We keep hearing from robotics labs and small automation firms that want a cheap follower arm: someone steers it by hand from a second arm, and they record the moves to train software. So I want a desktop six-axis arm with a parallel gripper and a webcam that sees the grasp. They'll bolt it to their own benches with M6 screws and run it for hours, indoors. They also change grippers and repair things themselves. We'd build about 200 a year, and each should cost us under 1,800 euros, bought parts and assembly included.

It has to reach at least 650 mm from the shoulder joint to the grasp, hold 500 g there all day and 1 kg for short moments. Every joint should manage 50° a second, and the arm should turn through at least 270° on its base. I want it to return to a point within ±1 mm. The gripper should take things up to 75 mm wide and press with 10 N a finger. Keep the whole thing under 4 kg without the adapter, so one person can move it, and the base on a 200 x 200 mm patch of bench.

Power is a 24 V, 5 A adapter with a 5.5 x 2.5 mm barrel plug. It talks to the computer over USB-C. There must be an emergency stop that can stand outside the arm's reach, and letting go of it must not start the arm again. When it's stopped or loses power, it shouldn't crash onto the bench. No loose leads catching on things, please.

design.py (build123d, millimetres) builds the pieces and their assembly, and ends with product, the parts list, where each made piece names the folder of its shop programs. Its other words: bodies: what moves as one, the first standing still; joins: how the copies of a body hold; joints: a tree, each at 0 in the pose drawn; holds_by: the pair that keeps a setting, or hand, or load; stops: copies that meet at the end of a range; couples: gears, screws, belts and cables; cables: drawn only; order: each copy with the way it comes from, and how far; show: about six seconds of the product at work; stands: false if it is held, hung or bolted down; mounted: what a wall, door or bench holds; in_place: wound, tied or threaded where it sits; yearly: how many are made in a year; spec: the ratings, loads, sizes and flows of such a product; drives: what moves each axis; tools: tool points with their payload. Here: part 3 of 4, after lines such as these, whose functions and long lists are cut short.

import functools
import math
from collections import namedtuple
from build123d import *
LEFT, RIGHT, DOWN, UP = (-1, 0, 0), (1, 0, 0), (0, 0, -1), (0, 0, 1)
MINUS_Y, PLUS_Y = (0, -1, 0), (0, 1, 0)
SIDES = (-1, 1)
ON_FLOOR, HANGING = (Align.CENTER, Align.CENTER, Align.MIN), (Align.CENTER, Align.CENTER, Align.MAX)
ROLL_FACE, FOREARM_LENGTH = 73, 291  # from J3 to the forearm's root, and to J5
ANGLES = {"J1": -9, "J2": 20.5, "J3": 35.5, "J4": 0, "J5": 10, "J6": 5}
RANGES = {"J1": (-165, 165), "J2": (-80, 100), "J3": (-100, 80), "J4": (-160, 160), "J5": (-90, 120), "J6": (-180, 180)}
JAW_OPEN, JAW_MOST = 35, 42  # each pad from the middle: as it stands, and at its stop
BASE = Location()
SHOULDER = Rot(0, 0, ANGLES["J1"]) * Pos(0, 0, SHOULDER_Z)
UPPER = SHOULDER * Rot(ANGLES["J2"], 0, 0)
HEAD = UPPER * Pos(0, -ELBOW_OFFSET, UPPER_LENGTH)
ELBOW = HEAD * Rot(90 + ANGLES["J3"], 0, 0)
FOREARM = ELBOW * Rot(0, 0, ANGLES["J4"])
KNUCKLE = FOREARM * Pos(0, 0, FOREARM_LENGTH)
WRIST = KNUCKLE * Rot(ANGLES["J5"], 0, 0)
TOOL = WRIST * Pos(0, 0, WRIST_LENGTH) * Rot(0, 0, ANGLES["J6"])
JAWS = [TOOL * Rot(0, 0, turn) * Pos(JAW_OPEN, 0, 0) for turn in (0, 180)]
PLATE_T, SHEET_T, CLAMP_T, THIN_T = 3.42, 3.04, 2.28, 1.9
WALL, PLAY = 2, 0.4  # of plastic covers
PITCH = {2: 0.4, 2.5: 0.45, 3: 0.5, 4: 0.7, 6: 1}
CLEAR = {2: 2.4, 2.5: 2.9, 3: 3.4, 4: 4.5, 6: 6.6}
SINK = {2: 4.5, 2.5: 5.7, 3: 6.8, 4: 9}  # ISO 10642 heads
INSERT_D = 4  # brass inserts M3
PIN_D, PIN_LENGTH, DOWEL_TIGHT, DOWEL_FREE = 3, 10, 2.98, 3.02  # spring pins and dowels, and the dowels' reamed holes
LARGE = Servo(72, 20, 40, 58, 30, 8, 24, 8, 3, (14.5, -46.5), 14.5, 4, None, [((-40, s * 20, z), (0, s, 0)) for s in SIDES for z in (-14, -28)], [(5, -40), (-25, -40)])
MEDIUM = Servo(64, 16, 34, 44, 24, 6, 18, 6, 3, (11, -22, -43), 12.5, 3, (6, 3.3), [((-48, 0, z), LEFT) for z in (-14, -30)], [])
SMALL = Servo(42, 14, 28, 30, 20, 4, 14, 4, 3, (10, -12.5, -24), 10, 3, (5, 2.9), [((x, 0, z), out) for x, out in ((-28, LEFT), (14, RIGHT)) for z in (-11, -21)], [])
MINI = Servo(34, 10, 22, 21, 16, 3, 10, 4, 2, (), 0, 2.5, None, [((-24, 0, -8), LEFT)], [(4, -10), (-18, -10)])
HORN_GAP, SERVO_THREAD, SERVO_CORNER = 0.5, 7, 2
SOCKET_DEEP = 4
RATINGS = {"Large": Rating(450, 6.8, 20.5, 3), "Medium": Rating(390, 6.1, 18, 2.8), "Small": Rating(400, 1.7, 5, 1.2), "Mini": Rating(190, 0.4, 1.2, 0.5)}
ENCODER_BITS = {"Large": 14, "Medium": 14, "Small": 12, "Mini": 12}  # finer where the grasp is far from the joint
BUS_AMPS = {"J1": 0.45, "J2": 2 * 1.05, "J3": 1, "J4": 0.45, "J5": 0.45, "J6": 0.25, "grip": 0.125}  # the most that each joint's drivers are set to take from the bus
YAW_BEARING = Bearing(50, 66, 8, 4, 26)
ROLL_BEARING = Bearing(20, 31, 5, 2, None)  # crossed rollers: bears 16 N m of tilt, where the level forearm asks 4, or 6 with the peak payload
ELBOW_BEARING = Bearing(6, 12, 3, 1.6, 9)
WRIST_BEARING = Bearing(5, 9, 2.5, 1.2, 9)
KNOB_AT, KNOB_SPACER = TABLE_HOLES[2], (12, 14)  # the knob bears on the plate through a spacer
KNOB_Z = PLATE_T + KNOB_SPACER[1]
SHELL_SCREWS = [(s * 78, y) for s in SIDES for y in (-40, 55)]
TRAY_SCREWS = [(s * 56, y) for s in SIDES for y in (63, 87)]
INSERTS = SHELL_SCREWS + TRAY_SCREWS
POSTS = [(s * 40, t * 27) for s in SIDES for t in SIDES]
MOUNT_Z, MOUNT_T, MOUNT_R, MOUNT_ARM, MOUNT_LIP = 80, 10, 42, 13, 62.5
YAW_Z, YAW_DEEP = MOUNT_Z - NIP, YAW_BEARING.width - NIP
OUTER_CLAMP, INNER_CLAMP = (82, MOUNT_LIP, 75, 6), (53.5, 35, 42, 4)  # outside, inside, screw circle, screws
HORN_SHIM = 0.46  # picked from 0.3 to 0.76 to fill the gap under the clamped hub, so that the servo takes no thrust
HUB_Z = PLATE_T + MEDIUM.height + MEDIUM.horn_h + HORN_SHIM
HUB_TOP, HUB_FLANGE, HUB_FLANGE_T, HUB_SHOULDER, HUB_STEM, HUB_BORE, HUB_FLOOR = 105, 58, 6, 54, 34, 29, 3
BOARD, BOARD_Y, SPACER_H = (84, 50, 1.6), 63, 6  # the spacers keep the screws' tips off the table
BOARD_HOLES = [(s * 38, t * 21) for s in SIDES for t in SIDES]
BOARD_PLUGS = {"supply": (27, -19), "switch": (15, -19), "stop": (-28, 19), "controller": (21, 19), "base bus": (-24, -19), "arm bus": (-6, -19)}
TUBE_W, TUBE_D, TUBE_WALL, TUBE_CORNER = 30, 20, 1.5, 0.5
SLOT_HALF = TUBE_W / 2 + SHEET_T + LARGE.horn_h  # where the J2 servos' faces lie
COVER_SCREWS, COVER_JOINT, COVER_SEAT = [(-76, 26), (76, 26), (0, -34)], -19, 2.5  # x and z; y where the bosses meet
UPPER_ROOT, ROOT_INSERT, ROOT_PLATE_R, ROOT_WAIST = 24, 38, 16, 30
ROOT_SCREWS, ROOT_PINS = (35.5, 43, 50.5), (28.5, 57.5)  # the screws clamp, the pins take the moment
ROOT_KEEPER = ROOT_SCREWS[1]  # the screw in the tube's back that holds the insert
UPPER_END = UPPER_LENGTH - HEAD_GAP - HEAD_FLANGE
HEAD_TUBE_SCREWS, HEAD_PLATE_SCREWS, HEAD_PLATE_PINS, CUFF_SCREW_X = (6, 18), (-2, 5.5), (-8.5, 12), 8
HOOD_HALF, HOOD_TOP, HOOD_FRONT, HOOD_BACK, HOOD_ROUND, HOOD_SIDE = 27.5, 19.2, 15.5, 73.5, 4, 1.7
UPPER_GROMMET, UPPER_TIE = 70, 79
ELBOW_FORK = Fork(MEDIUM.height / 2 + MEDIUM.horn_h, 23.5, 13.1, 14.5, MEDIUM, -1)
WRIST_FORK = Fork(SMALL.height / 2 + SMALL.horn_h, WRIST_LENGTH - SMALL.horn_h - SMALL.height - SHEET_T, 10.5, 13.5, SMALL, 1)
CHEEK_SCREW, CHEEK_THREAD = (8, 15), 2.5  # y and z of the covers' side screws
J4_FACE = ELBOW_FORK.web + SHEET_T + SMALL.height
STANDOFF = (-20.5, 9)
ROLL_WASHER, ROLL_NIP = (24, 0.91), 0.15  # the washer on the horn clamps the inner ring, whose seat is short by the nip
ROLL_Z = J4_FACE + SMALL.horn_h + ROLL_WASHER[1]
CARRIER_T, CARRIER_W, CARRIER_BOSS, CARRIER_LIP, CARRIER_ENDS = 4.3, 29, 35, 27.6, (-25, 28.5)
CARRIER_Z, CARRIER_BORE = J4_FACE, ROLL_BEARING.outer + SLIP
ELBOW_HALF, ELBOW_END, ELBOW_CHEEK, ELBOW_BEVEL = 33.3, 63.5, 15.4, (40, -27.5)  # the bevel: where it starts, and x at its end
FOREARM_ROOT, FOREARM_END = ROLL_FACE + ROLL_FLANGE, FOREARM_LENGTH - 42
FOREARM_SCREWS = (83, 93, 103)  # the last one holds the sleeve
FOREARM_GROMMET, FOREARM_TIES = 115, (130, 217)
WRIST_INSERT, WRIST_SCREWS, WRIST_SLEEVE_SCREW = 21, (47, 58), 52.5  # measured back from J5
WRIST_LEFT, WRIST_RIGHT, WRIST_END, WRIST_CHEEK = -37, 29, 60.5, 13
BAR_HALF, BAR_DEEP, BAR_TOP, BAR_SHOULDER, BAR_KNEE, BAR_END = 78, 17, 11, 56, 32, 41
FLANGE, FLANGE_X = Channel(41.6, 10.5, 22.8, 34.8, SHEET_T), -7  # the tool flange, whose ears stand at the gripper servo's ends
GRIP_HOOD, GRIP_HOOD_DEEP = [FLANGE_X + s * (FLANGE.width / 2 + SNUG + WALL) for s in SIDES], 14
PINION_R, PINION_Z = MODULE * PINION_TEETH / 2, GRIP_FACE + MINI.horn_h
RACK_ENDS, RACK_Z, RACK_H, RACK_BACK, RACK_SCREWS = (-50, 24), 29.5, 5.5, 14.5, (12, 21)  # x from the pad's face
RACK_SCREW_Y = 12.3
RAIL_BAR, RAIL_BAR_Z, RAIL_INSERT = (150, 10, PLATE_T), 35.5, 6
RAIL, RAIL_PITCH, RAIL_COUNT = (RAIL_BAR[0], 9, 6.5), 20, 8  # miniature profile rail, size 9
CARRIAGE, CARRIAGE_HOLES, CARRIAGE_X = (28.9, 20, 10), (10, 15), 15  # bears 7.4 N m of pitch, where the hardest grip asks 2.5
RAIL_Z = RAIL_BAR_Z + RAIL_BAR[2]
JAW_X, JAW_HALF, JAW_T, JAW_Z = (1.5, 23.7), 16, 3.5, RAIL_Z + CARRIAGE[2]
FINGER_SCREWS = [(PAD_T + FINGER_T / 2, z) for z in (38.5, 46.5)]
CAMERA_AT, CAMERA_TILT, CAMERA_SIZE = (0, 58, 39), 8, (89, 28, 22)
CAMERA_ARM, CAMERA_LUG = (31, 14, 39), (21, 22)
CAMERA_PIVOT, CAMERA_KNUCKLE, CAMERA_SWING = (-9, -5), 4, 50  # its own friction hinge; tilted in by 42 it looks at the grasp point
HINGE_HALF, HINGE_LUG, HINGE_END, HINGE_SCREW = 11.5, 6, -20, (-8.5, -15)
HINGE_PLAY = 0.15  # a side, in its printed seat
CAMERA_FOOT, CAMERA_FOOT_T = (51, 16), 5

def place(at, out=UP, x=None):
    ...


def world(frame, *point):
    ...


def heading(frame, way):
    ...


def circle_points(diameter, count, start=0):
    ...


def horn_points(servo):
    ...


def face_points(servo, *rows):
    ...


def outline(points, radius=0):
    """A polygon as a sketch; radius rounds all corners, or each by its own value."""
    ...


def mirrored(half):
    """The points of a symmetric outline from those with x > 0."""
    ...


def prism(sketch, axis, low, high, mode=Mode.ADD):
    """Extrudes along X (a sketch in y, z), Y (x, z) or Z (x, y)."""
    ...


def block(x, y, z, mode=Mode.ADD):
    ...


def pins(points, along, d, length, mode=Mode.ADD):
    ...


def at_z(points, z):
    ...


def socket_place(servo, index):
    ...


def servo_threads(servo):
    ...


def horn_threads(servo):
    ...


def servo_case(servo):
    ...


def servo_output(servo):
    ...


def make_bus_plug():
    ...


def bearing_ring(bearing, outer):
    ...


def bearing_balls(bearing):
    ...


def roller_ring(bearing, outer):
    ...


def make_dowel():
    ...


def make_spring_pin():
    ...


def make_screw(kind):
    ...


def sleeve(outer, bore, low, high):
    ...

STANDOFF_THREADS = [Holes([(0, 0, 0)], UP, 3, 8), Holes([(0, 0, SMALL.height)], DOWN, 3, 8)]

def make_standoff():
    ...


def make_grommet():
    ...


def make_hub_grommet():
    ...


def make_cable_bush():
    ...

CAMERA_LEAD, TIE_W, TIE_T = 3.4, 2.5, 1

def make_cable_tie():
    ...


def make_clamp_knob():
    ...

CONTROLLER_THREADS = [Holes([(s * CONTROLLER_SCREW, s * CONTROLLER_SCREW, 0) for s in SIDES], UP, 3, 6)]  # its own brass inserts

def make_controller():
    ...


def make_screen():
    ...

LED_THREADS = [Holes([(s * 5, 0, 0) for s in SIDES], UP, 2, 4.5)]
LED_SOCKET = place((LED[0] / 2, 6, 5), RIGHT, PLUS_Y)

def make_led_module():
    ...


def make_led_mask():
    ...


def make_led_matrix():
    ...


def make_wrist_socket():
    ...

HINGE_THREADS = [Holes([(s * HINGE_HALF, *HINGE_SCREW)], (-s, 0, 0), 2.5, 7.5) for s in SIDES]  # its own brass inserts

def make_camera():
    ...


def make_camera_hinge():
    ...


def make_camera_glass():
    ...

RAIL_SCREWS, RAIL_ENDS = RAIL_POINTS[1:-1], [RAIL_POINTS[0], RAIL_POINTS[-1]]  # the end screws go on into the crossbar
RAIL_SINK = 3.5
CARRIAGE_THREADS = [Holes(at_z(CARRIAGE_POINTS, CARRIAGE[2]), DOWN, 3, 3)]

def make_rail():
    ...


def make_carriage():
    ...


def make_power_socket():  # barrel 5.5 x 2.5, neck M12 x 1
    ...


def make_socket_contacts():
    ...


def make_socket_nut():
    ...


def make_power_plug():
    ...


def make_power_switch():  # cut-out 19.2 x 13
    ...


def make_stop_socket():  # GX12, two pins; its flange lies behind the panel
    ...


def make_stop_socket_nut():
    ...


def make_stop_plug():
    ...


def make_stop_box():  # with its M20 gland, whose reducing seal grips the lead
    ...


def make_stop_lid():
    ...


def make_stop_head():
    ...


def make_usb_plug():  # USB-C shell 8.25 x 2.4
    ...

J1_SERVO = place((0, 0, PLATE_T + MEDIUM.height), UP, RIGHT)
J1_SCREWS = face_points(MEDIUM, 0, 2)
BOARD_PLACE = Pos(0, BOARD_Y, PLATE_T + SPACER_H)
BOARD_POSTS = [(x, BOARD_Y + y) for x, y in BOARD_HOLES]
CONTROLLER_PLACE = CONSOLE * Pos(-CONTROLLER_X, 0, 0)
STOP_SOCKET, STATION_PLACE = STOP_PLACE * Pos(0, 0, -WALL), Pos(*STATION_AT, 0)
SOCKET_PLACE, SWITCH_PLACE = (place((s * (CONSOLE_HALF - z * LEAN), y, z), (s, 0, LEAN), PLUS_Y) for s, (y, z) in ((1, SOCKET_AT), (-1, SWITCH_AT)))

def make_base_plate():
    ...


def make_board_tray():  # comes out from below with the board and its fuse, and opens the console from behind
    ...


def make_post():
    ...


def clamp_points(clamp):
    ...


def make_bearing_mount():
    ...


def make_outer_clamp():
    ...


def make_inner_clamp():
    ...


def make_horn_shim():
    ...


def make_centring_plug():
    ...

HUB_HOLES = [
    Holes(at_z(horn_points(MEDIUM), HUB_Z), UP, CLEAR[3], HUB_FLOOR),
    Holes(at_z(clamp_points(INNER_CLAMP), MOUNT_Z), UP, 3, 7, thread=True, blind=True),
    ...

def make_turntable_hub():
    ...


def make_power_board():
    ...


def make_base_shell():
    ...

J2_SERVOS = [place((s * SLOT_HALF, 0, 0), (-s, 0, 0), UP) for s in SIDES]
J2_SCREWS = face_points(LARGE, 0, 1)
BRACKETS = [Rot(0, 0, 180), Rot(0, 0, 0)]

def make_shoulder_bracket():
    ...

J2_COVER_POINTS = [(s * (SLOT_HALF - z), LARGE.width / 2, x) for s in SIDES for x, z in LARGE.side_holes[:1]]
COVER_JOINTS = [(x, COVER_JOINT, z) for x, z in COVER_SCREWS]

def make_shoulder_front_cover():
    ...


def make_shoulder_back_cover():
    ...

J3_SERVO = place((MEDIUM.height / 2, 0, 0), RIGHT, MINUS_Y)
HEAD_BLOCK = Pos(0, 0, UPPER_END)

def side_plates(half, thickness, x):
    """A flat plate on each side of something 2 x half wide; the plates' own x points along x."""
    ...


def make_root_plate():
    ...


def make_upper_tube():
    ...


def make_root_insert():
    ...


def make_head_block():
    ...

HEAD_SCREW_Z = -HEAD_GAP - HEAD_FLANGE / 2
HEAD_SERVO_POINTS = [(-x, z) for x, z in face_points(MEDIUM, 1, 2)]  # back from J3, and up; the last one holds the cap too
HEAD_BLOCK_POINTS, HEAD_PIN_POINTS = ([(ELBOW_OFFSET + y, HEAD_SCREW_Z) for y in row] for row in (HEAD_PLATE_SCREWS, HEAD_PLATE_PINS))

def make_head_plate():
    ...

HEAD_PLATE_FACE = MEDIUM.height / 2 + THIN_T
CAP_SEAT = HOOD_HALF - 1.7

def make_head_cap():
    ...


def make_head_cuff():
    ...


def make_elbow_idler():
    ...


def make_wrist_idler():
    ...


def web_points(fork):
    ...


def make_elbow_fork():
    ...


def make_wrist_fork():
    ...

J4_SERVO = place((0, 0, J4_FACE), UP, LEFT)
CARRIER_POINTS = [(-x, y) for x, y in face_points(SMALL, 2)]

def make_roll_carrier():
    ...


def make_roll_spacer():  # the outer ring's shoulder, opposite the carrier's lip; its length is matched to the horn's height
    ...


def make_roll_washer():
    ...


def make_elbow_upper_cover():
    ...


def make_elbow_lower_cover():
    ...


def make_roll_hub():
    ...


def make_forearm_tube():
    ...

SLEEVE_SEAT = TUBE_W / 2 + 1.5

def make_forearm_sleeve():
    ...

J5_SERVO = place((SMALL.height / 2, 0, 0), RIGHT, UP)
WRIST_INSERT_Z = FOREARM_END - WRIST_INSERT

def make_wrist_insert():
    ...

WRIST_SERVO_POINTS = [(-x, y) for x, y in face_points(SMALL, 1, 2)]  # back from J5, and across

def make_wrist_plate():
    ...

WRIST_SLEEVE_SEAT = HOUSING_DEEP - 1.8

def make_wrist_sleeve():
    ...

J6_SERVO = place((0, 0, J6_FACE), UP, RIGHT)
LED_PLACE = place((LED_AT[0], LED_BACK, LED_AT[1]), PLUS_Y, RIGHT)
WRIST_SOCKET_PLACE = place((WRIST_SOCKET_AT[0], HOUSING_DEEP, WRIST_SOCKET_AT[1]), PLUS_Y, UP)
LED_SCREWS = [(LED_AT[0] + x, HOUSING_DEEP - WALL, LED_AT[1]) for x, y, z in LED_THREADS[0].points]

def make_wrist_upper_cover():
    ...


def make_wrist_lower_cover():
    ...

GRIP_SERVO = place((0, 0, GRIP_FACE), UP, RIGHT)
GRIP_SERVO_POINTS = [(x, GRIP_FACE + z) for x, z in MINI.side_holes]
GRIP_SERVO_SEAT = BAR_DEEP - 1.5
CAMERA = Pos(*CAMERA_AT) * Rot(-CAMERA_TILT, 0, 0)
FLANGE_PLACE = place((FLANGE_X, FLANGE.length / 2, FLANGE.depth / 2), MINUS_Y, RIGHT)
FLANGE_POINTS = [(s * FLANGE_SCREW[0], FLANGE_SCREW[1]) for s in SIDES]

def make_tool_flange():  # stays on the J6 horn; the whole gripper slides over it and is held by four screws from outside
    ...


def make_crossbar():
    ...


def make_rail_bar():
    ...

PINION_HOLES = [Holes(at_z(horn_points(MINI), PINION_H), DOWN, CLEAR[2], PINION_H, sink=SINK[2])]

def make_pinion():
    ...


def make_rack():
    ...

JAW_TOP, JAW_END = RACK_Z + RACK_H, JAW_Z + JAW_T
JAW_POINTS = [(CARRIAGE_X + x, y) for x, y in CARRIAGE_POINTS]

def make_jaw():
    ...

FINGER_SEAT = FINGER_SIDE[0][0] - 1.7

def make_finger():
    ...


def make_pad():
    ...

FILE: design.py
def make_camera_bracket():
    half, deep, length = CAMERA_ARM[0] / 2, CAMERA_ARM[1], CAMERA_ARM[2]
    under, pivot = -CAMERA_SIZE[1] / 2, CAMERA_PIVOT[0]
    with BuildPart() as mast:
        block((-half, half), (under + 1, under + 1 + deep), (-length, -0.3))
        fillet(mast.edges().filter_by(lambda e: e.center().Z < -1), 2.5)
        block((3 - half, half - 3), (under, under + deep - 2), (3 - length, HINGE_END - 3), Mode.SUBTRACT)
        prism(outline([(pivot, 0), (under, 0), (under, -5)]), "X", -half, half, Mode.SUBTRACT)  # room for the camera, tilted
    with BuildPart() as seat:
        wide, thick = HINGE_HALF + HINGE_PLAY, CAMERA_KNUCKLE + HINGE_PLAY
        block((-wide, wide), (pivot - thick, pivot + thick), (HINGE_END, 0))
        for s in SIDES:
            with Locations(place((s * half, *HINGE_SCREW), (-s, 0, 0))):
                Cylinder(CLEAR[2.5] / 2, half, align=ON_FLOOR)
                Cone(SINK[2.5] / 2, 0, SINK[2.5] / 2, align=ON_FLOOR)
    with BuildPart() as bracket:
        x, z = CAMERA_LUG
        low, high, reach = z - CAMERA_FOOT[1] / 2, z + CAMERA_FOOT[1] / 2, (BAR_DEEP + 1, CAMERA_AT[1] + under)
        prism(outline(mirrored([(CAMERA_FOOT[0] / 2, low), (CAMERA_FOOT[0] / 2, high)]), 3), "Y", BAR_DEEP, BAR_DEEP + CAMERA_FOOT_T)
        block((-half + 1, half - 1), reach, (high - 6, high))
        for s in SIDES:
            block((s * (half - 1), s * (half - 3)), reach, (low, high))
        add(CAMERA * mast.part)
        add(CAMERA * seat.part, mode=Mode.SUBTRACT)
        pins([(s * x, BAR_DEEP, z) for s in SIDES], PLUS_Y, 2.5, CAMERA_FOOT_T, Mode.SUBTRACT)
    return bracket.part


# ---------------------------------------------------------------- screws and plugs


def facing(frame, out, points):
    return [frame * place(p, out) for p in points]


def one_side(frame, s, x, points):
    return facing(frame, (s, 0, 0), [(s * x, y, z) for y, z in points])


def both_sides(frame, x, points):
    return [seat for s in SIDES for seat in one_side(frame, s, x, points)]


def on_axis(heights):
    return [(0, z) for z in heights]


def swapped(points):
    return [(b, a) for a, b in points]


def jaw_screws(name, jaw):
    return {
        f"{name} carriage": ("ISO7380 M3x6", name, facing(jaw, UP, at_z(JAW_POINTS, JAW_END))),
        f"{name} rack": ("ISO4762 M2x10", name, facing(jaw, DOWN, [(x, RACK_SCREW_Y, RACK_Z) for x in RACK_SCREWS])),
        f"{name} finger": ("ISO7380 M2.5x10", name, [seat for s in SIDES for seat in facing(jaw, (0, s, 0), [(x, s * FINGER_SEAT, z) for x, z in FINGER_SCREWS])]),
    }


def side_screws(name, s):
    return {
        f"{name} servo": ("ISO7380 M4x8", "shoulder", facing(SHOULDER, (-s, 0, 0), [(s * (SLOT_HALF - SHEET_T), y, z) for z, y in J2_SCREWS])),
        f"{name} horn": ("ISO4762 M3x8", "upper arm", facing(UPPER, (-s, 0, 0), [(s * TUBE_W / 2, y, z) for z, y in horn_points(LARGE)])),
        f"{name} head plate": ("ISO7380 M3x8", "upper arm", one_side(HEAD, s, HEAD_PLATE_FACE, HEAD_BLOCK_POINTS)),
        f"{name} J3 servo": ("ISO7380 M3x8", "upper arm", one_side(HEAD, s, HEAD_PLATE_FACE, HEAD_SERVO_POINTS[:-1])),
        f"{name} wrist plate": ("ISO7380 M3x8", "forearm", one_side(KNUCKLE, s, TUBE_W / 2 + THIN_T, on_axis(-z for z in WRIST_SCREWS))),
        f"{name} J5 servo": ("ISO7380 M3x8", "forearm", one_side(KNUCKLE, s, TUBE_W / 2 + THIN_T, [(y, -z) for z, y in WRIST_SERVO_POINTS])),
    }


HUB = Rot(0, 0, ANGLES["J1"])
PINION = TOOL * Pos(0, 0, PINION_Z)
SCREWS = {  # what they fasten: size, body, seats; all that go into metal get medium threadlocker, as a dry nylon patch where they hold ABS or PC, which the liquid cracks
    "post feet": ("ISO10642 M4x12", "base", facing(BASE, DOWN, at_z(POSTS, 0))),
    "J1 servo": ("ISO10642 M3x8", "base", facing(BASE, DOWN, at_z(J1_SCREWS, 0))),
    "shell": ("ISO10642 M3x8", "base", facing(BASE, DOWN, at_z(SHELL_SCREWS, 0))),
    "tray": ("ISO10642 M3x8", "base", facing(BASE, DOWN, at_z(TRAY_SCREWS, 0))),
    "board": ("ISO7380 M3x10", "base", facing(BOARD_PLACE, UP, at_z(BOARD_HOLES, BOARD[2]))),
    "mount": ("ISO7380 M4x16", "base", facing(BASE, UP, at_z(POSTS, MOUNT_Z + MOUNT_T))),
    "outer clamp": ("ISO7380 M3x8", "base", facing(BASE, DOWN, at_z(clamp_points(OUTER_CLAMP), YAW_Z - CLAMP_T))),
    "controller": ("ISO7380 M3x6", "base", facing(CONTROLLER_PLACE, DOWN, [(x, y, -WALL) for x, y, z in CONTROLLER_THREADS[0].points])),
    "inner clamp": ("ISO7380 M3x8", "shoulder", facing(HUB, DOWN, at_z(clamp_points(INNER_CLAMP), YAW_Z - CLAMP_T))),
    "J1 horn": ("ISO4762 M3x8", "shoulder", facing(HUB, UP, at_z(horn_points(MEDIUM), HUB_Z + HUB_FLOOR))),
    "bracket feet": ("ISO7380 M4x10", "shoulder", facing(HUB, UP, [(x, y, z + SHEET_T) for x, y, z in HUB_HOLES[2].points])),
    **side_screws("left", -1),
    **side_screws("right", 1),
    "back cover": ("ISO7380 M3x8", "shoulder", facing(SHOULDER, PLUS_Y, [(x, y + COVER_SEAT, z) for x, y, z in J2_COVER_POINTS])),
    "front cover": ("TAPPING 2.9x9.5", "shoulder", facing(SHOULDER, PLUS_Y, [(x, y + COVER_SEAT, z) for x, y, z in COVER_JOINTS])),
    "root": ("ISO7380 M3x10", "upper arm", both_sides(UPPER, TUBE_W / 2 + SHEET_T, on_axis(ROOT_SCREWS))),
    "head block": ("ISO7380 M3x6", "upper arm", both_sides(UPPER, TUBE_W / 2, on_axis(UPPER_END - z for z in HEAD_TUBE_SCREWS))),
    "root insert": ("ISO7380 M3x6", "upper arm", facing(UPPER, PLUS_Y, [(0, TUBE_D / 2, ROOT_KEEPER)])),
    "cap": ("ISO7380 M3x10", "upper arm", both_sides(HEAD, CAP_SEAT, HEAD_SERVO_POINTS[-1:])),
    "cuff": ("ISO7380 M3x8", "upper arm", facing(HEAD, PLUS_Y, [(s * CUFF_SCREW_X, HOOD_BACK, HEAD_SCREW_Z) for s in SIDES])),
    "J4 servo": ("ISO10642 M3x8", "elbow", facing(ELBOW, DOWN, at_z([*web_points(ELBOW_FORK), STANDOFF], ELBOW_FORK.web))),
    "carrier": ("ISO10642 M3x10", "elbow", facing(ELBOW, UP, at_z([*CARRIER_POINTS, STANDOFF], CARRIER_Z + CARRIER_T))),
    "J3 horn": ("ISO10642 M3x8", "elbow", both_sides(ELBOW, ELBOW_FORK.gap + SHEET_T, swapped(horn_points(MEDIUM)))),
    "elbow covers": ("ISO10642 M2.5x5", "elbow", both_sides(ELBOW, ELBOW_HALF, [(s * CHEEK_SCREW[0], CHEEK_SCREW[1]) for s in SIDES])),
    "J4 horn": ("ISO4762 M3x18", "forearm", facing(FOREARM, UP, at_z(horn_points(SMALL), FOREARM_ROOT))),
    "forearm root": ("ISO7380 M3x6", "forearm", both_sides(FOREARM, TUBE_W / 2, on_axis(FOREARM_SCREWS[:2]))),
    "forearm sleeve": ("ISO7380 M3x8", "forearm", both_sides(FOREARM, SLEEVE_SEAT, on_axis(FOREARM_SCREWS[2:]))),
    "wrist sleeve": ("ISO7380 M3x10", "forearm", facing(KNUCKLE, MINUS_Y, [(0, -WRIST_SLEEVE_SEAT, -WRIST_SLEEVE_SCREW)])),
    "J6 servo": ("ISO7380 M3x8", "wrist", facing(WRIST, DOWN, at_z(web_points(WRIST_FORK), WRIST_FORK.web))),
    "J5 horn": ("ISO7380 M3x6", "wrist", both_sides(WRIST, WRIST_FORK.gap + SHEET_T, horn_points(SMALL))),
    "wrist cheeks": ("ISO10642 M2.5x10", "wrist", facing(WRIST, RIGHT, [(WRIST_RIGHT, s * CHEEK_SCREW[0], CHEEK_SCREW[1]) for s in SIDES])),
    "wrist ends": ("ISO10642 M3x8", "wrist", facing(WRIST, UP, at_z(face_points(SMALL, 2), WRIST_END))),
    "LED": ("ISO10642 M2x8", "wrist", facing(WRIST, MINUS_Y, LED_SCREWS)),
    "J6 horn": ("ISO7380 M3x6", "hand", facing(TOOL, UP, at_z(horn_points(SMALL), FLANGE.web))),
    "gripper": ("ISO7380 M3x5", "hand", both_sides(TOOL * Pos(FLANGE_X, 0, 0), GRIP_HOOD[1] - FLANGE_X, FLANGE_POINTS)),
    "gripper servo": ("ISO7380 M2.5x10", "hand", facing(TOOL, MINUS_Y, [(x, -GRIP_SERVO_SEAT, z) for x, z in GRIP_SERVO_POINTS])),
    "rail": ("ISO4762 M3x6", "hand", facing(TOOL, UP, at_z(RAIL_SCREWS, RAIL_Z + RAIL[2] - RAIL_SINK))),
    "rail ends": ("ISO4762 M3x12", "hand", facing(TOOL, UP, at_z(RAIL_ENDS, RAIL_Z + RAIL[2] - RAIL_SINK))),
    "camera bracket": ("TAPPING 2.2x9.5", "hand", facing(TOOL, PLUS_Y, [(s * CAMERA_LUG[0], BAR_DEEP + CAMERA_FOOT_T, CAMERA_LUG[1]) for s in SIDES])),
    "camera": ("ISO10642 M2.5x10", "hand", both_sides(TOOL * CAMERA, CAMERA_ARM[0] / 2, [HINGE_SCREW])),
    "pinion": ("ISO10642 M2x8", "pinion", facing(PINION, UP, PINION_HOLES[0].points)),
    **jaw_screws("right jaw", JAWS[0]),
    **jaw_screws("left jaw", JAWS[1]),
}
SCREW_NAMES = {"ISO4762": "Cap screw", "ISO7380": "Button screw", "ISO10642": "Countersunk screw", "TAPPING": "Tapping screw"}

def screw_name(kind):
    standard, size = kind.split()
    return f"{SCREW_NAMES[standard]} {size}"


def screws(kind):
    return [seat * make_screw(kind) for size, _, seats in SCREWS.values() if size == kind for seat in seats]


def screw_copies():
    copies, counts = {}, {}
    for job, (kind, _, seats) in SCREWS.items():
        first = counts.get(kind, 0) + 1
        copies[job] = [f"{screw_name(kind)}-{first + k}" for k in range(len(seats))]
        counts[kind] = first + len(seats) - 1
    return copies


PLUGS = {
    "J1": ("base", J1_SERVO * socket_place(MEDIUM, 0)),
    "J2 right in": ("shoulder", SHOULDER * J2_SERVOS[1] * socket_place(LARGE, 3)),
    "J2 right out": ("shoulder", SHOULDER * J2_SERVOS[1] * socket_place(LARGE, 2)),
    "J2 left in": ("shoulder", SHOULDER * J2_SERVOS[0] * socket_place(LARGE, 0)),
    "J2 left out": ("shoulder", SHOULDER * J2_SERVOS[0] * socket_place(LARGE, 1)),
    "J3 in": ("upper arm", HEAD * J3_SERVO * socket_place(MEDIUM, 0)),
    "J3 out": ("upper arm", HEAD * J3_SERVO * socket_place(MEDIUM, 1)),
    "J4 in": ("elbow", ELBOW * J4_SERVO * socket_place(SMALL, 3)),
    "J4 out": ("elbow", ELBOW * J4_SERVO * socket_place(SMALL, 2)),
    "J5 in": ("forearm", KNUCKLE * J5_SERVO * socket_place(SMALL, 0)),
    "J5 out": ("forearm", KNUCKLE * J5_SERVO * socket_place(SMALL, 1)),
    "J6 in": ("wrist", WRIST * J6_SERVO * socket_place(SMALL, 1)),
    "J6 out": ("wrist", WRIST * J6_SERVO * socket_place(SMALL, 0)),
    "J6 LED": ("wrist", WRIST * J6_SERVO * socket_place(SMALL, 3)),
    "LED link": ("wrist", WRIST * WRIST_SOCKET_PLACE * Pos(0, 0, 1)),
    "LED": ("wrist", WRIST * LED_PLACE * LED_SOCKET),
    "gripper": ("hand", TOOL * GRIP_SERVO * socket_place(MINI, 0)),
}

YAW_SEAT = Pos(0, 0, YAW_Z)
ROLL_SEAT_PLACE = Pos(0, 0, ROLL_Z)
SPRING_PINS = [*both_sides(UPPER, TUBE_W / 2 + SHEET_T, on_axis(ROOT_PINS)), *both_sides(HEAD, HEAD_PLATE_FACE, HEAD_PIN_POINTS)]
PILOTS = [  # the piece that holds each centring plug, and its seat
    *[(f"Root plate-{k}", UPPER * place((s * (TUBE_W / 2 + SHEET_T), 0, 0), (-s, 0, 0))) for k, s in enumerate(SIDES, 1)],
    ("Elbow fork-1", ELBOW * place((ELBOW_FORK.gap, 0, 0), RIGHT)), ("Wrist fork-1", WRIST * place((WRIST_FORK.gap, 0, 0), RIGHT)), ("Tool flange-1", TOOL),
]
J3_IDLER, J5_IDLER = (place((-servo.height / 2, 0, 0), LEFT, UP) for servo in (MEDIUM, SMALL))
IDLER_SEAT = Pos(0, 0, HORN_GAP)
USB_PLUG_PLACE = Pos(52, 180, 0) * Rot(0, 0, 180)

if __name__ == "__main__":
    large, medium, small, mini = (servo_case(servo) for servo in (LARGE, MEDIUM, SMALL, MINI))
    large_horn, medium_horn, small_horn, mini_horn = (servo_output(servo) for servo in (LARGE, MEDIUM, SMALL, MINI))
    post, bracket, root_plate, head_plate, wrist_plate = make_post(), make_shoulder_bracket(), make_root_plate(), make_head_plate(), make_wrist_plate()
    rack, jaw, finger, pad, carriage = make_rack(), make_jaw(), make_finger(), make_pad(), make_carriage()
    dowel, spring_pin, pilot, long_insert = make_dowel(), make_spring_pin(), make_centring_plug(), sleeve(INSERT_D, 3, -RAIL_INSERT, 0)
    plug, grommet, tie, spacer, insert = make_bus_plug(), make_grommet(), make_cable_tie(), sleeve(6, 3.2, 0, SPACER_H), sleeve(INSERT_D, 3, -4, 0)
    assembly = Compound(children=[
        BASE * make_base_plate(),  # Base plate-1
        BASE * make_board_tray(),  # Board tray-1
        BASE * make_base_shell(),  # Base shell-1
        *[Pos(x, y, PLATE_T) * post for x, y in POSTS],  # Post
        Pos(0, 0, MOUNT_Z) * make_bearing_mount(),  # Bearing mount-1
        Pos(0, 0, YAW_Z - CLAMP_T) * make_outer_clamp(),  # Outer clamp-1
        HUB * Pos(0, 0, YAW_Z - CLAMP_T) * make_inner_clamp(),  # Inner clamp-1
        HUB * make_turntable_hub(),  # Turntable hub-1
        HUB * Pos(0, 0, HUB_Z - HORN_SHIM) * make_horn_shim(),  # Horn shim-1
        *[HUB * Pos(x, y, z + SHEET_T - PIN_LENGTH) * dowel for x, y, z in HUB_HOLES[4].points],  # Dowel
        YAW_SEAT * bearing_ring(YAW_BEARING, True),  # Yaw bearing outer ring-1
        YAW_SEAT * bearing_ring(YAW_BEARING, False),  # Yaw bearing inner ring-1
        YAW_SEAT * bearing_balls(YAW_BEARING),  # Yaw bearing balls-1
        J1_SERVO * medium,  # Medium servo case-1
        HUB * J1_SERVO * medium_horn,  # Medium servo output-1
        BOARD_PLACE * make_power_board(),  # Power board-1
        *[Pos(x, y, PLATE_T) * spacer for x, y in BOARD_POSTS],  # Board spacer
        *[place((x, y, PLATE_T), DOWN) * insert for x, y in INSERTS],  # Brass insert
        CONTROLLER_PLACE * make_controller(),  # Controller-1
        CONTROLLER_PLACE * make_screen(),  # Controller screen-1
        STOP_SOCKET * make_stop_socket(),  # Stop socket-1
        STOP_SOCKET * make_stop_socket_nut(),  # Stop socket nut-1
        STOP_SOCKET * make_stop_plug(),  # Stop plug-1
        STATION_PLACE * make_stop_box(),  # Stop button box-1
        STATION_PLACE * make_stop_lid(),  # Stop button lid-1
        STATION_PLACE * make_stop_head(),  # Stop button head-1
        SOCKET_PLACE * make_power_socket(),  # Power socket-1
        SOCKET_PLACE * make_socket_contacts(),  # Power socket contacts-1
        SOCKET_PLACE * make_socket_nut(),  # Power socket nut-1
        SOCKET_PLACE * make_power_plug(),  # Power plug-1
        SWITCH_PLACE * make_power_switch(),  # Power switch-1
        Pos(*KNOB_AT, PLATE_T) * sleeve(KNOB_SPACER[0], 6.4, 0, KNOB_SPACER[1]),  # Knob spacer-1
        Pos(*KNOB_AT, KNOB_Z) * make_clamp_knob(),  # Clamp knob-1
        *[SHOULDER * turn * bracket for turn in BRACKETS],  # Shoulder bracket
        *[SHOULDER * seat * large for seat in J2_SERVOS],  # Large servo case
        *[UPPER * seat * large_horn for seat in J2_SERVOS],  # Large servo output
        SHOULDER * make_shoulder_front_cover(),  # Shoulder front cover-1
        SHOULDER * make_shoulder_back_cover(),  # Shoulder back cover-1
        *[UPPER * seat * root_plate for seat in side_plates(TUBE_W / 2, SHEET_T, UP)],  # Root plate
        UPPER * make_upper_tube(),  # Upper tube-1
        UPPER * Pos(0, 0, UPPER_ROOT) * Rot(0, 0, 180) * make_root_insert(),  # Root insert-1
        *[seat * spring_pin for seat in SPRING_PINS],  # Spring pin
        *[seat * pilot for _, seat in PILOTS],  # Centring plug
        UPPER * HEAD_BLOCK * make_head_block(),  # Head block-1
        *[HEAD * seat * head_plate for seat in side_plates(MEDIUM.height / 2, THIN_T, PLUS_Y)],  # Head plate
        HEAD * J3_SERVO * medium,  # Medium servo case-2
        ELBOW * place(J3_SERVO.position, RIGHT, UP) * medium_horn,  # Medium servo output-2
        HEAD * make_head_cap(),  # Head cap-1
        HEAD * make_head_cuff(),  # Head cuff-1
        ELBOW * J3_IDLER * make_elbow_idler(),  # Elbow idler-1
        ELBOW * J3_IDLER * IDLER_SEAT * bearing_ring(ELBOW_BEARING, True),  # Elbow bearing outer ring-1
        ELBOW * J3_IDLER * IDLER_SEAT * bearing_ring(ELBOW_BEARING, False),  # Elbow bearing inner ring-1
        ELBOW * J3_IDLER * IDLER_SEAT * bearing_balls(ELBOW_BEARING),  # Elbow bearing balls-1
        ELBOW * make_elbow_fork(),  # Elbow fork-1
        ELBOW * J4_SERVO * small,  # Small servo case-1
        FOREARM * J4_SERVO * small_horn,  # Small servo output-1
        ELBOW * Pos(*STANDOFF, J4_FACE - SMALL.height) * make_standoff(),  # Standoff-1
        ELBOW * Pos(0, 0, CARRIER_Z) * make_roll_carrier(),  # Roll carrier-1
        ELBOW * Pos(0, 0, J4_FACE) * make_roll_spacer(),  # Roll spacer-1
        ELBOW * ROLL_SEAT_PLACE * roller_ring(ROLL_BEARING, True),  # Roll bearing outer ring-1
        FOREARM * ROLL_SEAT_PLACE * roller_ring(ROLL_BEARING, False),  # Roll bearing inner ring-1
        FOREARM * Pos(0, 0, ROLL_Z - ROLL_WASHER[1]) * make_roll_washer(),  # Roll washer-1
        ELBOW * make_elbow_upper_cover(),  # Elbow upper cover-1
        ELBOW * make_elbow_lower_cover(),  # Elbow lower cover-1
        FOREARM * make_roll_hub(),  # Roll hub-1
        FOREARM * make_forearm_tube(),  # Forearm tube-1
        FOREARM * make_forearm_sleeve(),  # Forearm sleeve-1
        FOREARM * Pos(0, 0, WRIST_INSERT_Z) * make_wrist_insert(),  # Wrist insert-1
        *[KNUCKLE * seat * wrist_plate for seat in side_plates(TUBE_W / 2, THIN_T, DOWN)],  # Wrist plate
        KNUCKLE * make_wrist_sleeve(),  # Wrist sleeve-1
        KNUCKLE * J5_SERVO * small,  # Small servo case-2
        WRIST * J5_SERVO * small_horn,  # Small servo output-2
        WRIST * J5_IDLER * make_wrist_idler(),  # Wrist idler-1
        WRIST * J5_IDLER * IDLER_SEAT * bearing_ring(WRIST_BEARING, True),  # Wrist bearing outer ring-1
        WRIST * J5_IDLER * IDLER_SEAT * bearing_ring(WRIST_BEARING, False),  # Wrist bearing inner ring-1
        WRIST * J5_IDLER * IDLER_SEAT * bearing_balls(WRIST_BEARING),  # Wrist bearing balls-1
        WRIST * make_wrist_fork(),  # Wrist fork-1
        WRIST * J6_SERVO * small,  # Small servo case-3
        TOOL * Pos(0, 0, -SMALL.horn_h) * small_horn,  # Small servo output-3
        WRIST * make_wrist_upper_cover(),  # Wrist upper cover-1
        WRIST * make_wrist_lower_cover(),  # Wrist lower cover-1
        WRIST * LED_PLACE * make_led_module(),  # LED module-1
        WRIST * LED_PLACE * make_led_matrix(),  # LED matrix-1
        WRIST * LED_PLACE * make_led_mask(),  # LED mask-1
        WRIST * WRIST_SOCKET_PLACE * make_wrist_socket(),  # Wrist socket-1
        TOOL * FLANGE_PLACE * make_tool_flange(),  # Tool flange-1
        TOOL * make_crossbar(),  # Crossbar-1
        *[TOOL * Pos(x, y, RAIL_BAR_Z) * long_insert for x, y in RAIL_ENDS],  # Rail insert
        TOOL * GRIP_SERVO * mini,  # Mini servo case-1
        TOOL * GRIP_SERVO * mini_horn,  # Mini servo output-1
        PINION * make_pinion(),  # Pinion-1
        TOOL * Pos(0, 0, RAIL_BAR_Z) * make_rail_bar(),  # Rail bar-1
        TOOL * Pos(0, 0, RAIL_Z) * make_rail(),  # Rail-1
        *[frame * Pos(CARRIAGE_X, 0, RAIL_Z) * carriage for frame in JAWS],  # Carriage
        *[frame * jaw for frame in JAWS],  # Jaw
        *[frame * Pos(0, 0, RACK_Z) * rack for frame in JAWS],  # Rack
        *[frame * finger for frame in JAWS],  # Finger
        *[frame * place((0, 0, 0), RIGHT, PLUS_Y) * pad for frame in JAWS],  # Pad
        TOOL * make_camera_bracket(),  # Camera bracket-1
        TOOL * CAMERA * make_camera_hinge(),  # Camera hinge-1
        TOOL * CAMERA * make_camera(),  # Camera-1
        TOOL * CAMERA * make_camera_glass(),  # Camera glass-1
        USB_PLUG_PLACE * make_usb_plug(),  # Camera plug-1
        *[seat * plug for _, seat in PLUGS.values()],  # Bus plug
        HUB * place(HUB_HOLES[3].points[0], PLUS_Y) * make_hub_grommet(),  # Hub grommet-1
        UPPER * HEAD_BLOCK * make_cable_bush(),  # Cable bush-1
        UPPER * place((-TUBE_W / 2, 0, UPPER_GROMMET), LEFT) * grommet,  # Grommet-1
        FOREARM * place((-TUBE_W / 2, 0, FOREARM_GROMMET), LEFT) * grommet,  # Grommet-2
        UPPER * Pos(0, 0, UPPER_TIE) * tie,  # Cable tie-1
        *[FOREARM * Pos(0, 0, z) * tie for z in FOREARM_TIES],  # Cable tie
        *screws("ISO10642 M2x8"),  # Countersunk screw M2x8
        *screws("ISO10642 M2.5x5"),  # Countersunk screw M2.5x5
        *screws("ISO10642 M2.5x10"),  # Countersunk screw M2.5x10
        *screws("ISO10642 M3x8"),  # Countersunk screw M3x8
        *screws("ISO10642 M3x10"),  # Countersunk screw M3x10
        *screws("ISO10642 M4x12"),  # Countersunk screw M4x12
        *screws("ISO4762 M2x10"),  # Cap screw M2x10
        *screws("ISO4762 M3x12"),  # Cap screw M3x12
        *screws("ISO4762 M3x6"),  # Cap screw M3x6
        *screws("ISO4762 M3x18"),  # Cap screw M3x18
        *screws("ISO4762 M3x8"),  # Cap screw M3x8
        *screws("ISO7380 M2.5x10"),  # Button screw M2.5x10
        *screws("ISO7380 M3x5"),  # Button screw M3x5
        *screws("ISO7380 M3x10"),  # Button screw M3x10
        *screws("ISO7380 M3x6"),  # Button screw M3x6
        *screws("ISO7380 M3x8"),  # Button screw M3x8
        *screws("ISO7380 M4x10"),  # Button screw M4x10
        *screws("ISO7380 M4x16"),  # Button screw M4x16
        *screws("ISO7380 M4x8"),  # Button screw M4x8
        *screws("TAPPING 2.2x9.5"),  # Tapping screw 2.2x9.5
        *screws("TAPPING 2.9x9.5"),  # Tapping screw 2.9x9.5
    ])

# ---------------------------------------------------------------- product


def made(name, material, finish, **more):
    return {name: {"folder": name.lower().replace(" ", "_"), "material": material, "finish": finish, **more}}


def tapped(groups):
    return [{"male": False, "d": h.d, "pitch": PITCH[h.d], "from": list(p), "to": list(Vector(p) + Vector(h.along) * h.depth)} for h in groups for p in h.points]


def bought(name, sold_as, material, finish, grams, threads=(), **more):
    return {name: {"bought": sold_as, "material": material, "finish": finish, "grams": grams, **({"threads": threads} if threads else {}), **more}}


def servo_pieces(name, servo, case_grams, horn_grams):
    ratio, rated, stall, amps = RATINGS[name]
    sold_as = f"bus servo 24 V RS-485, brushless, steel gears, {ENCODER_BITS[name]}-bit encoder, input current limit, {servo.length} x {servo.width} x {servo.height}, 1:{ratio}, {rated} N m rated, {stall} N m stall, {amps} A"
    return bought(f"{name} servo case", sold_as, "aluminium", "#17181b paint", case_grams, tapped(servo_threads(servo))) | bought(f"{name} servo output", sold_as, "steel", "nickel", horn_grams, tapped(horn_threads(servo)))


def bearing_pieces(name, bearing, kind, *grams):
    sold_as = f"thin section bearing {bearing.bore} x {bearing.outer} x {bearing.width}, {kind}"
    parts = (("outer ring", "bearing steel", "ground steel"), ("inner ring", "bearing steel", "ground steel"), ("balls", "steel balls in a brass cage", "brass"))
    return {key: value for (part, material, finish), g in zip(parts, grams) for key, value in bought(f"{name} bearing {part}", sold_as, material, finish, g).items()}


def round_thread(male, d, low, high):
    return [{"male": male, "d": d, "pitch": 1, "from": [0, 0, low], "to": [0, 0, high]}]


def bearing_copies(name, k=1):
    return [f"{name} bearing {part}-{k}" for part in ("outer ring", "inner ring", "balls")]


def servo_copies(name, k):
    return [f"{name} servo case-{k}", f"{name} servo output-{k}"]


def several(name, count):
    return [f"{name}-{k + 1}" for k in range(count)]


SCREW_COPIES = screw_copies()
PLUG_COPIES = dict(zip(PLUGS, several("Bus plug", len(PLUGS))))


def fittings(body):
    return [copy for job, (_, on, _) in SCREWS.items() if on == body for copy in SCREW_COPIES[job]] + [PLUG_COPIES[name] for name, (on, _) in PLUGS.items() if on == body]


def hinge(name, on, moves, frame, axis):
    return {"name": name, "type": "hinge", "on": on, "moves": moves, "at": world(frame, 0, 0, 0), "axis": heading(frame, axis), "range": [end - ANGLES[name] for end in RANGES[name]]}


def drive(joint, servo, k, speed, count=1):
    """A driver chops the bus: at a stand, a share of the stall torque takes the square of that share of the stall current from it."""
    _, rated, stall, amps = RATINGS[servo]
    return {"joint": joint, "by": servo_copies(servo, k), "rated": count * rated, "peak": round(count * stall * math.sqrt(BUS_AMPS[joint] / (count * amps)), 1), "speed": speed}


def put(frame, way, travel, *copies, **more):
    return {"put": list(copies), "from": heading(frame, way), "travel": travel, **more}


def tighten(*jobs):
    steps = []
    for job in jobs:
        kind, _, seats = SCREWS[job]
        ways = {}
        for seat, copy in zip(seats, SCREW_COPIES[job]):
            ways.setdefault(tuple(heading(seat, UP)), []).append(copy)
        steps += [{"put": copies, "from": list(way), "travel": float(kind.rpartition("x")[2]) + 2} for way, copies in ways.items()]
    return steps


def plug_in(*names):
    return [put(PLUGS[name][1], UP, SOCKET_DEEP + 1, PLUG_COPIES[name]) for name in names]


def drive_in(*numbers):
    return [put(SPRING_PINS[k - 1], UP, PIN_LENGTH + 1, f"Spring pin-{k}") for k in numbers]


def centre(k):
    return put(PILOTS[k - 1][1], UP, 6, f"Centring plug-{k}")


def group(name, first, *steps):
    return {"group": name, "steps": [{"put": first}, *steps]}


def shoulder_drive(name, k, s):
    return group(
        f"{name} drive", [f"Shoulder bracket-{k}"], put(SHOULDER, (s, 0, 0), 20, *servo_copies("Large", k)), *tighten(f"{name} servo"),
        put(SHOULDER, (-s, 0, 0), 20, f"@{name} root plate"), *tighten(f"{name} horn"))


def cable(d, finish, *legs):
    """Each leg: a body, its frame, and the points of the way there."""
    points = [(body, Vector(world(frame, *p))) for body, frame, *way in legs for p in way]
    chords = [(b[1] - a[1]).normalized() for a, b in zip(points, points[1:])]
    ways = [chords[0], *((a + b).normalized() for a, b in zip(chords, chords[1:])), chords[-1]]
    return {"d": d, "finish": finish, "through": [[body, list(p), [round(v, 4) for v in way]] for (body, p), way in zip(points, ways)]}


def board_end(name, dx=0):
    x, y = BOARD_PLUGS[name]
    return ("base", BOARD_PLACE, (x + dx, y, 18), (x + dx, y, BOARD[2] + 1))


def board_start(name):
    body, frame, *way = board_end(name)
    return (body, frame, *way[::-1])


def pose(**angles):
    return {name: value - ANGLES[name] for name, value in angles.items()}


DARK, BLACK, SILVER = "#3d454d paint", "black anodised", "silver anodised aluminium"
MILLED, SHEET, EXTRUDED = "aluminium 6061-T6", "aluminium 5052-H32", "aluminium 6063-T6"
STOP_BUTTON = "emergency stop station 68 x 68, 40 mm head, 1 NC, with M20 gland and reducing seal for 3 to 6 mm"
STOP_CONNECTOR = "GX aviation connector, 12 mm panel socket, 2 pins, 125 V, 5 A"
STOP_COPIES = ["Stop button box-1", "Stop button lid-1", "Stop button head-1"]
ROLL_UNIT = "crossed roller bearing 20 x 31 x 5, slim, 1.3 kN and 16 N m static"
SOCKET = "DC barrel socket, panel 5.5 x 2.5, M12, 24 V 5 A"
CONTROLLER_UNIT = "controller module 5 V 0.8 W, 2 inch screen, three buttons, USB-C"
LED_UNIT = "LED matrix module 5 x 5 with button, RS-485, 24 V 0.5 W"
CAMERA_UNIT = "USB camera 1080p, 5 V 1 W, on its own torque hinge of 0.1 N m"
RAIL_UNIT = "profile rail and carriage miniature 9, standard, 150 long, 1.86 kN"
GRIP_RATIO = math.radians(PINION_R)
GRIP_RANGE = [-JAW_OPEN, JAW_MOST - JAW_OPEN]
WRAP, LEAD = "#1b1c1e rubber", "black rubber"
STOP_HANK = [(x - 8, y + 165, 18.8 - 0.525 * k) for k, (x, y) in enumerate((circle_points(84, 8, 180)[::-1] * 5)[7:])]  # 1 m of the stop lead, coiled
CAMERA_HANK = [(x + 36, y + 219, 21.6 - 0.45 * k) for k, (x, y) in enumerate((circle_points(46, 8, 180)[::-1] * 7)[7:-4])]  # 0.8 m of the camera's lead, coiled
X_TIE = TUBE_W / 2 + CAMERA_LEAD / 2 + 0.2

product = {
    "name": "Desktop six-axis servo arm with parallel gripper",
    "yearly": 200,
    "pieces": {
        **made("Base plate", SHEET, SILVER), **made("Board tray", SHEET, SILVER), **made("Base shell", "ABS", "#9aa7ab plastic"), **made("Post", MILLED, "aluminium"),
        **made("Bearing mount", MILLED, BLACK), **made("Outer clamp", SHEET, "aluminium"), **made("Inner clamp", SHEET, "aluminium"),
        **made("Turntable hub", MILLED, BLACK), **made("Horn shim", "stainless steel 304", "stainless steel"), **made("Power board", "FR4", "green"),
        **made("Shoulder bracket", SHEET, BLACK), **made("Shoulder front cover", "PC-ABS", "#3d454d plastic"), **made("Shoulder back cover", "PC-ABS", "#3d454d plastic"),
        **made("Root plate", SHEET, BLACK), **made("Upper tube", EXTRUDED, SILVER), **made("Root insert", MILLED, "aluminium"), **made("Centring plug", MILLED, "aluminium"),
        **made("Head block", MILLED, "aluminium"), **made("Head plate", SHEET, SILVER), **made("Head cap", "PA12", DARK), **made("Head cuff", "PA12", DARK),
        **made("Elbow idler", "stainless steel 303", "stainless steel"), **made("Elbow fork", SHEET, BLACK), **made("Roll carrier", MILLED, BLACK),
        **made("Roll spacer", MILLED, "aluminium"), **made("Roll washer", "stainless steel 304", "stainless steel"),
        **made("Elbow upper cover", "PA12", DARK), **made("Elbow lower cover", "PA12", DARK),
        **made("Roll hub", MILLED, SILVER), **made("Forearm tube", EXTRUDED, SILVER), **made("Forearm sleeve", "PA12", DARK),
        **made("Wrist insert", MILLED, "aluminium"), **made("Wrist plate", SHEET, SILVER), **made("Wrist sleeve", "PA12", DARK),
        **made("Wrist idler", "stainless steel 303", "stainless steel"), **made("Wrist fork", SHEET, BLACK),
        **made("Wrist upper cover", "PA12", DARK), **made("Wrist lower cover", "PA12", DARK),
        **made("Tool flange", MILLED, "aluminium"), **made("Crossbar", "PA12", DARK), **made("Pinion", "acetal (POM)", "white plastic"), **made("Rail bar", SHEET, SILVER),
        **made("Jaw", MILLED, BLACK), **made("Rack", MILLED, BLACK), **made("Finger", "PA12", DARK), **made("Pad", "rubber NBR", "black rubber"),
        **made("Camera bracket", "PA12", "#2a3036 paint"),
        **servo_pieces("Large", LARGE, 315, 25), **servo_pieces("Medium", MEDIUM, 185, 22), **servo_pieces("Small", SMALL, 70, 8), **servo_pieces("Mini", MINI, 34, 4),
        **bearing_pieces("Yaw", YAW_BEARING, "four-point, 5 kN", 29.2, 25.4, 7.8),
        **bought("Roll bearing outer ring", ROLL_UNIT, "bearing steel", "ground steel", 7.4), **bought("Roll bearing inner ring", ROLL_UNIT, "bearing steel", "ground steel", 7.4),
        **bearing_pieces("Elbow", ELBOW_BEARING, "radial, 0.5 kN", 0.75, 0.47, 0.22),
        **bearing_pieces("Wrist", WRIST_BEARING, "radial, 0.17 kN", 0.3, 0.2, 0.1),
        **bought("Board spacer", f"round spacer M3 x {SPACER_H}, bore 3.2, outside 6, nylon", "pa6", "natural white nylon", 0.138),
        "Brass insert": {"bought": "INSERT M3x4"}, "Rail insert": {"bought": f"INSERT M3x{RAIL_INSERT}"}, "Dowel": {"bought": f"ISO2338 {PIN_D}x{PIN_LENGTH}"},
        **bought("Spring pin", "slotted spring pin ISO 8752 3 x 10, heavy duty, 6.32 kN", "spring steel", "oiled spring steel", 0.326, flexible=True),
        **bought("Knob spacer", "aluminium round spacer M6 x 14, plain, outside 12", "aluminium", "aluminium", 3.1),
        **bought("Standoff", "hexagon standoff M3 x 30, female-female, 5.5 across flats, brass", "brass", "brass", 5.93, tapped(STANDOFF_THREADS)),
        **bought("Controller", CONTROLLER_UNIT, "pc", "black plastic", 42, tapped(CONTROLLER_THREADS)),
        **bought("Controller screen", CONTROLLER_UNIT, "glass", "#16324f plastic", 5),
        **bought("Stop button box", STOP_BUTTON, "abs", "grey plastic", 68),
        **bought("Stop button lid", STOP_BUTTON, "abs", "yellow plastic", 54),
        **bought("Stop button head", STOP_BUTTON, "pa6", "red plastic", 14),
        **bought("Stop socket", STOP_CONNECTOR, "zinc alloy, nickel plated", "nickel", 6, round_thread(True, 12, 0, 9.5)),
        **bought("Stop socket nut", STOP_CONNECTOR, "brass, nickel plated", "nickel", 1, round_thread(False, 12, WALL, WALL + 2)),
        **bought("Stop plug", "GX aviation plug GX12-2, 2 contacts, 5 mm cable, 125 V, 5 A", "zinc alloy, nickel plated", "nickel", 12.3, round_thread(False, 12, 4.5, 9.5)),
        **bought("Power socket", SOCKET, "pa6, glass-filled", "black plastic", 2.01, round_thread(True, 12, -14, 0)),
        **bought("Power socket contacts", SOCKET, "brass, nickel-plated", "nickel", 0.55),
        **bought("Power socket nut", SOCKET, "brass, nickel-plated", "nickel", 2.07, round_thread(False, 12, -WALL - 4.3, -WALL)),
        **bought("Power plug", "DC barrel plug 5.5 x 2.5 on the cord of a 24 V 5 A adapter", "pvc", "black plastic", 5),
        **bought("Power switch", "rectangular rocker switch 21 x 15, cut-out 19.2 x 13, 1-pole, 10 A", "pa66", "black plastic", 4),
        **bought("Clamp knob", "tapered clamp knob with M6 stud", "pa6", "#2f3840 plastic", 13, round_thread(True, 6, -KNOB_Z, 0)),
        **bought("LED module", LED_UNIT, "pc", "light grey plastic", 8, tapped(LED_THREADS)),
        **bought("LED matrix", LED_UNIT, "pc", "#3cff6e plastic", 0.4),
        **bought("LED mask", LED_UNIT, "pc", "#0d2414 plastic", 0.13),
        **bought("Rail", RAIL_UNIT, "bearing steel", "ground steel", 57),
        **bought("Carriage", RAIL_UNIT, "bearing steel", "ground steel", 16, tapped(CARRIAGE_THREADS)),
        **bought("Camera", CAMERA_UNIT, "abs", "#121317 plastic", 52),
        **bought("Camera hinge", CAMERA_UNIT, "abs", "#121317 plastic", 4, tapped(HINGE_THREADS)),
        **bought("Camera glass", CAMERA_UNIT, "glass", "#3a3a42 plastic", 3),
        **bought("Camera plug", "USB plug, USB-C, moulded on the camera's 2 m cable, 2 A", "pvc", "black plastic", 4),
        **bought("Bus plug", "keyed 4-pole crimp plug, 2.5 pitch, 5 A", "pa66", "white plastic", 0.5),
        **bought("Wrist socket", "keyed 4-pole snap-in panel socket with a lead, 2.5 pitch, 5 A", "pa66", "white plastic", 0.6),
        **bought("Grommet", "split push-fit rubber grommet, hole 12, bore 8, panel 1.5", "rubber", "black rubber", 0.5, flexible=True),
        **bought("Hub grommet", "split push-fit rubber grommet, hole 12, bore 8, panel 4", "rubber", "black rubber", 0.7, flexible=True),
        **bought("Cable bush", "silicone tube 13 x 10, cut to 36 and slit", "silicone rubber", "black rubber", 2.3),
        **bought("Cable tie", "cable tie 2.5 x 160, nylon, 80 N", "pa66", "black plastic", 0.45, flexible=True),
        **{screw_name(kind): {"bought": kind} for kind, _, _ in SCREWS.values()},
    },
    "bodies": {
        "base": ["Base plate-1"],
        "shoulder": ["Turntable hub-1", "Horn shim-1", *several("Dowel", 4), "Inner clamp-1", "Yaw bearing inner ring-1", "Medium servo output-1", *several("Shoulder bracket", 2), *several("Large servo case", 2),
                     "Shoulder front cover-1", "Shoulder back cover-1", "Hub grommet-1", *fittings("shoulder")],
        "upper arm": ["Upper tube-1", *several("Large servo output", 2), *several("Root plate", 2), "Root insert-1", "Head block-1", *several("Head plate", 2), "Medium servo case-2",
                      "Head cap-1", "Head cuff-1", "Elbow bearing inner ring-1", "Grommet-1", "Cable bush-1", "Cable tie-1", *several("Spring pin", len(SPRING_PINS)), *several("Centring plug", 2), *fittings("upper arm")],
        "elbow": ["Elbow fork-1", "Medium servo output-2", "Elbow idler-1", "Elbow bearing outer ring-1", "Elbow bearing balls-1", "Small servo case-1", "Standoff-1", "Roll carrier-1",
                  "Roll bearing outer ring-1", "Roll spacer-1", "Centring plug-3", "Elbow upper cover-1", "Elbow lower cover-1", *fittings("elbow")],
        "forearm": ["Forearm tube-1", "Small servo output-1", "Roll bearing inner ring-1", "Roll washer-1", "Roll hub-1", "Forearm sleeve-1", "Wrist insert-1", *several("Wrist plate", 2),
                    "Wrist sleeve-1", "Small servo case-2", "Wrist bearing inner ring-1", "Grommet-2", "Cable tie-2", "Cable tie-3", *fittings("forearm")],
        "wrist": ["Wrist fork-1", "Small servo output-2", "Wrist idler-1", "Wrist bearing outer ring-1", "Wrist bearing balls-1", "Small servo case-3", "Wrist upper cover-1",
                  "Wrist lower cover-1", "LED module-1", "LED matrix-1", "LED mask-1", "Wrist socket-1", "Centring plug-4", *fittings("wrist")],
        "hand": ["Crossbar-1", "Tool flange-1", "Centring plug-5", "Small servo output-3", "Mini servo case-1", "Rail bar-1", "Rail-1", *several("Rail insert", 2),
                 "Camera bracket-1", "Camera hinge-1", *fittings("hand")],
        "camera": ["Camera-1", "Camera glass-1"],
        "pinion": ["Pinion-1", "Mini servo output-1", *fittings("pinion")],
        **{name: [f"{piece}-{k}" for piece in ("Jaw", "Carriage", "Rack", "Finger", "Pad")] + fittings(name) for k, name in ((1, "right jaw"), (2, "left jaw"))},
    },
    "joins": [
        *[[copy, "Base shell-1", "press"] for copy in several("Brass insert", len(INSERTS))],  # knurled, and melted in with a hot tip
        *[[copy, "Crossbar-1", "press"] for copy in several("Rail insert", 2)],
        *[[copy, "Turntable hub-1", "press"] for copy in several("Dowel", 4)],
        # A fork slides over its horn from the side, so its plug comes last: it slips in with retaining compound, and no press bears on the servo.
        *[[f"Centring plug-{k}", plate, "glue" if "fork" in plate else "press"] for k, (plate, _) in enumerate(PILOTS, 1)],
        *[[f"Spring pin-{k}", piece, "press"] for k, piece in enumerate(["Root insert-1"] * 4 + ["Head block-1"] * 4, 1)],
        ["Head block-1", "Upper tube-1", "glue"],  # epoxy fills the play round its plug
        ["Power switch-1", "Base shell-1", "snap"], ["Wrist socket-1", "Wrist upper cover-1", "snap"],
        ["Power plug-1", "Power socket contacts-1", "press"],  # gripped by the socket's spring contact
        # The idlers' bearings slip into place with retaining compound of the kind that can be pulled apart. Until it sets, an idler floats 0.5 either way
        # on its servo's boss: it gives way to the fork, and the screws draw it to the fork's true width without thrust on the bearing.
        ["Elbow bearing outer ring-1", "Elbow idler-1", "glue"], ["Elbow bearing inner ring-1", "Medium servo case-2", "glue"],
        ["Wrist bearing outer ring-1", "Wrist idler-1", "glue"], ["Wrist bearing inner ring-1", "Small servo case-2", "glue"],
        # High-strength retaining compound fills the roll bearing's seat and the gap under the lip. It sets once the carrier's and the horn's screws are tight.
        ["Roll bearing outer ring-1", "Roll carrier-1", "glue"],
        *[[f"Pad-{k}", f"Finger-{k}", "glue"] for k in (1, 2)],
        ["Cable bush-1", "Head block-1", "press"], ["Hub grommet-1", "Turntable hub-1", "snap"],
        ["Grommet-1", "Upper tube-1", "snap"], ["Grommet-2", "Forearm tube-1", "snap"],
        ["Cable tie-1", "Upper tube-1", "tie"], ["Cable tie-2", "Forearm tube-1", "tie"], ["Cable tie-3", "Forearm tube-1", "tie"],
        *[[PLUG_COPIES[name], unit, "press"] for unit, names in {
            "Medium servo case-1": ["J1"], "Large servo case-1": ["J2 left in", "J2 left out"], "Large servo case-2": ["J2 right in", "J2 right out"],
            "Medium servo case-2": ["J3 in", "J3 out"], "Small servo case-1": ["J4 in", "J4 out"], "Small servo case-2": ["J5 in", "J5 out"],
            "Small servo case-3": ["J6 in", "J6 out", "J6 LED"], "Wrist socket-1": ["LED link"], "LED module-1": ["LED"], "Mini servo case-1": ["gripper"]}.items() for name in names],
    ],

    "joints": [
        hinge("J1", "base", "shoulder", YAW_SEAT, UP),
        hinge("J2", "shoulder", "upper arm", UPPER, RIGHT),
        hinge("J3", "upper arm", "elbow", ELBOW, RIGHT),
        hinge("J4", "elbow", "forearm", FOREARM * Pos(0, 0, ROLL_FACE), UP),
        hinge("J5", "forearm", "wrist", WRIST, RIGHT),
        hinge("J6", "wrist", "hand", TOOL, UP),
        {"name": "grip", "type": "hinge", "on": "hand", "moves": "pinion", "at": world(PINION, 0, 0, 0), "axis": heading(TOOL, DOWN), "range": [end / GRIP_RATIO for end in GRIP_RANGE]},
        *[{"name": name, "type": "slide", "on": "hand", "moves": name, "at": world(frame, CARRIAGE_X, 0, JAW_Z), "axis": heading(frame, RIGHT), "range": GRIP_RANGE} for name, frame in zip(("right jaw", "left jaw"), JAWS)],
        {"name": "camera tilt", "type": "hinge", "on": "hand", "moves": "camera", "at": world(TOOL * CAMERA, 0, *CAMERA_PIVOT), "axis": heading(TOOL, RIGHT), "range": [0, CAMERA_SWING],
         "holds_by": ["Camera hinge-1", "Camera-1"]},
    ],
    "couples": [{"follows": name, "drive": "grip", "ratio": GRIP_RATIO, "between": [f"Rack-{k}", "Pinion-1"]} for k, name in ((1, "right jaw"), (2, "left jaw"))],
    "stops": [stop for k, name in ((1, "right jaw"), (2, "left jaw")) for stop in (
        {"joint": name, "at": GRIP_RANGE[1], "between": [f"Rack-{k}", "Crossbar-1"]}, {"joint": name, "at": GRIP_RANGE[0], "between": [f"Pad-{k}", f"Pad-{3 - k}"]})],
    "drives": [
        drive("J1", "Medium", 1, 90),
        drive("J2", "Large", 1, 60, count=2),
        drive("J3", "Medium", 2, 90), drive("J4", "Small", 1, 120), drive("J5", "Small", 2, 120), drive("J6", "Small", 3, 150), drive("grip", "Mini", 1, 240),
    ],
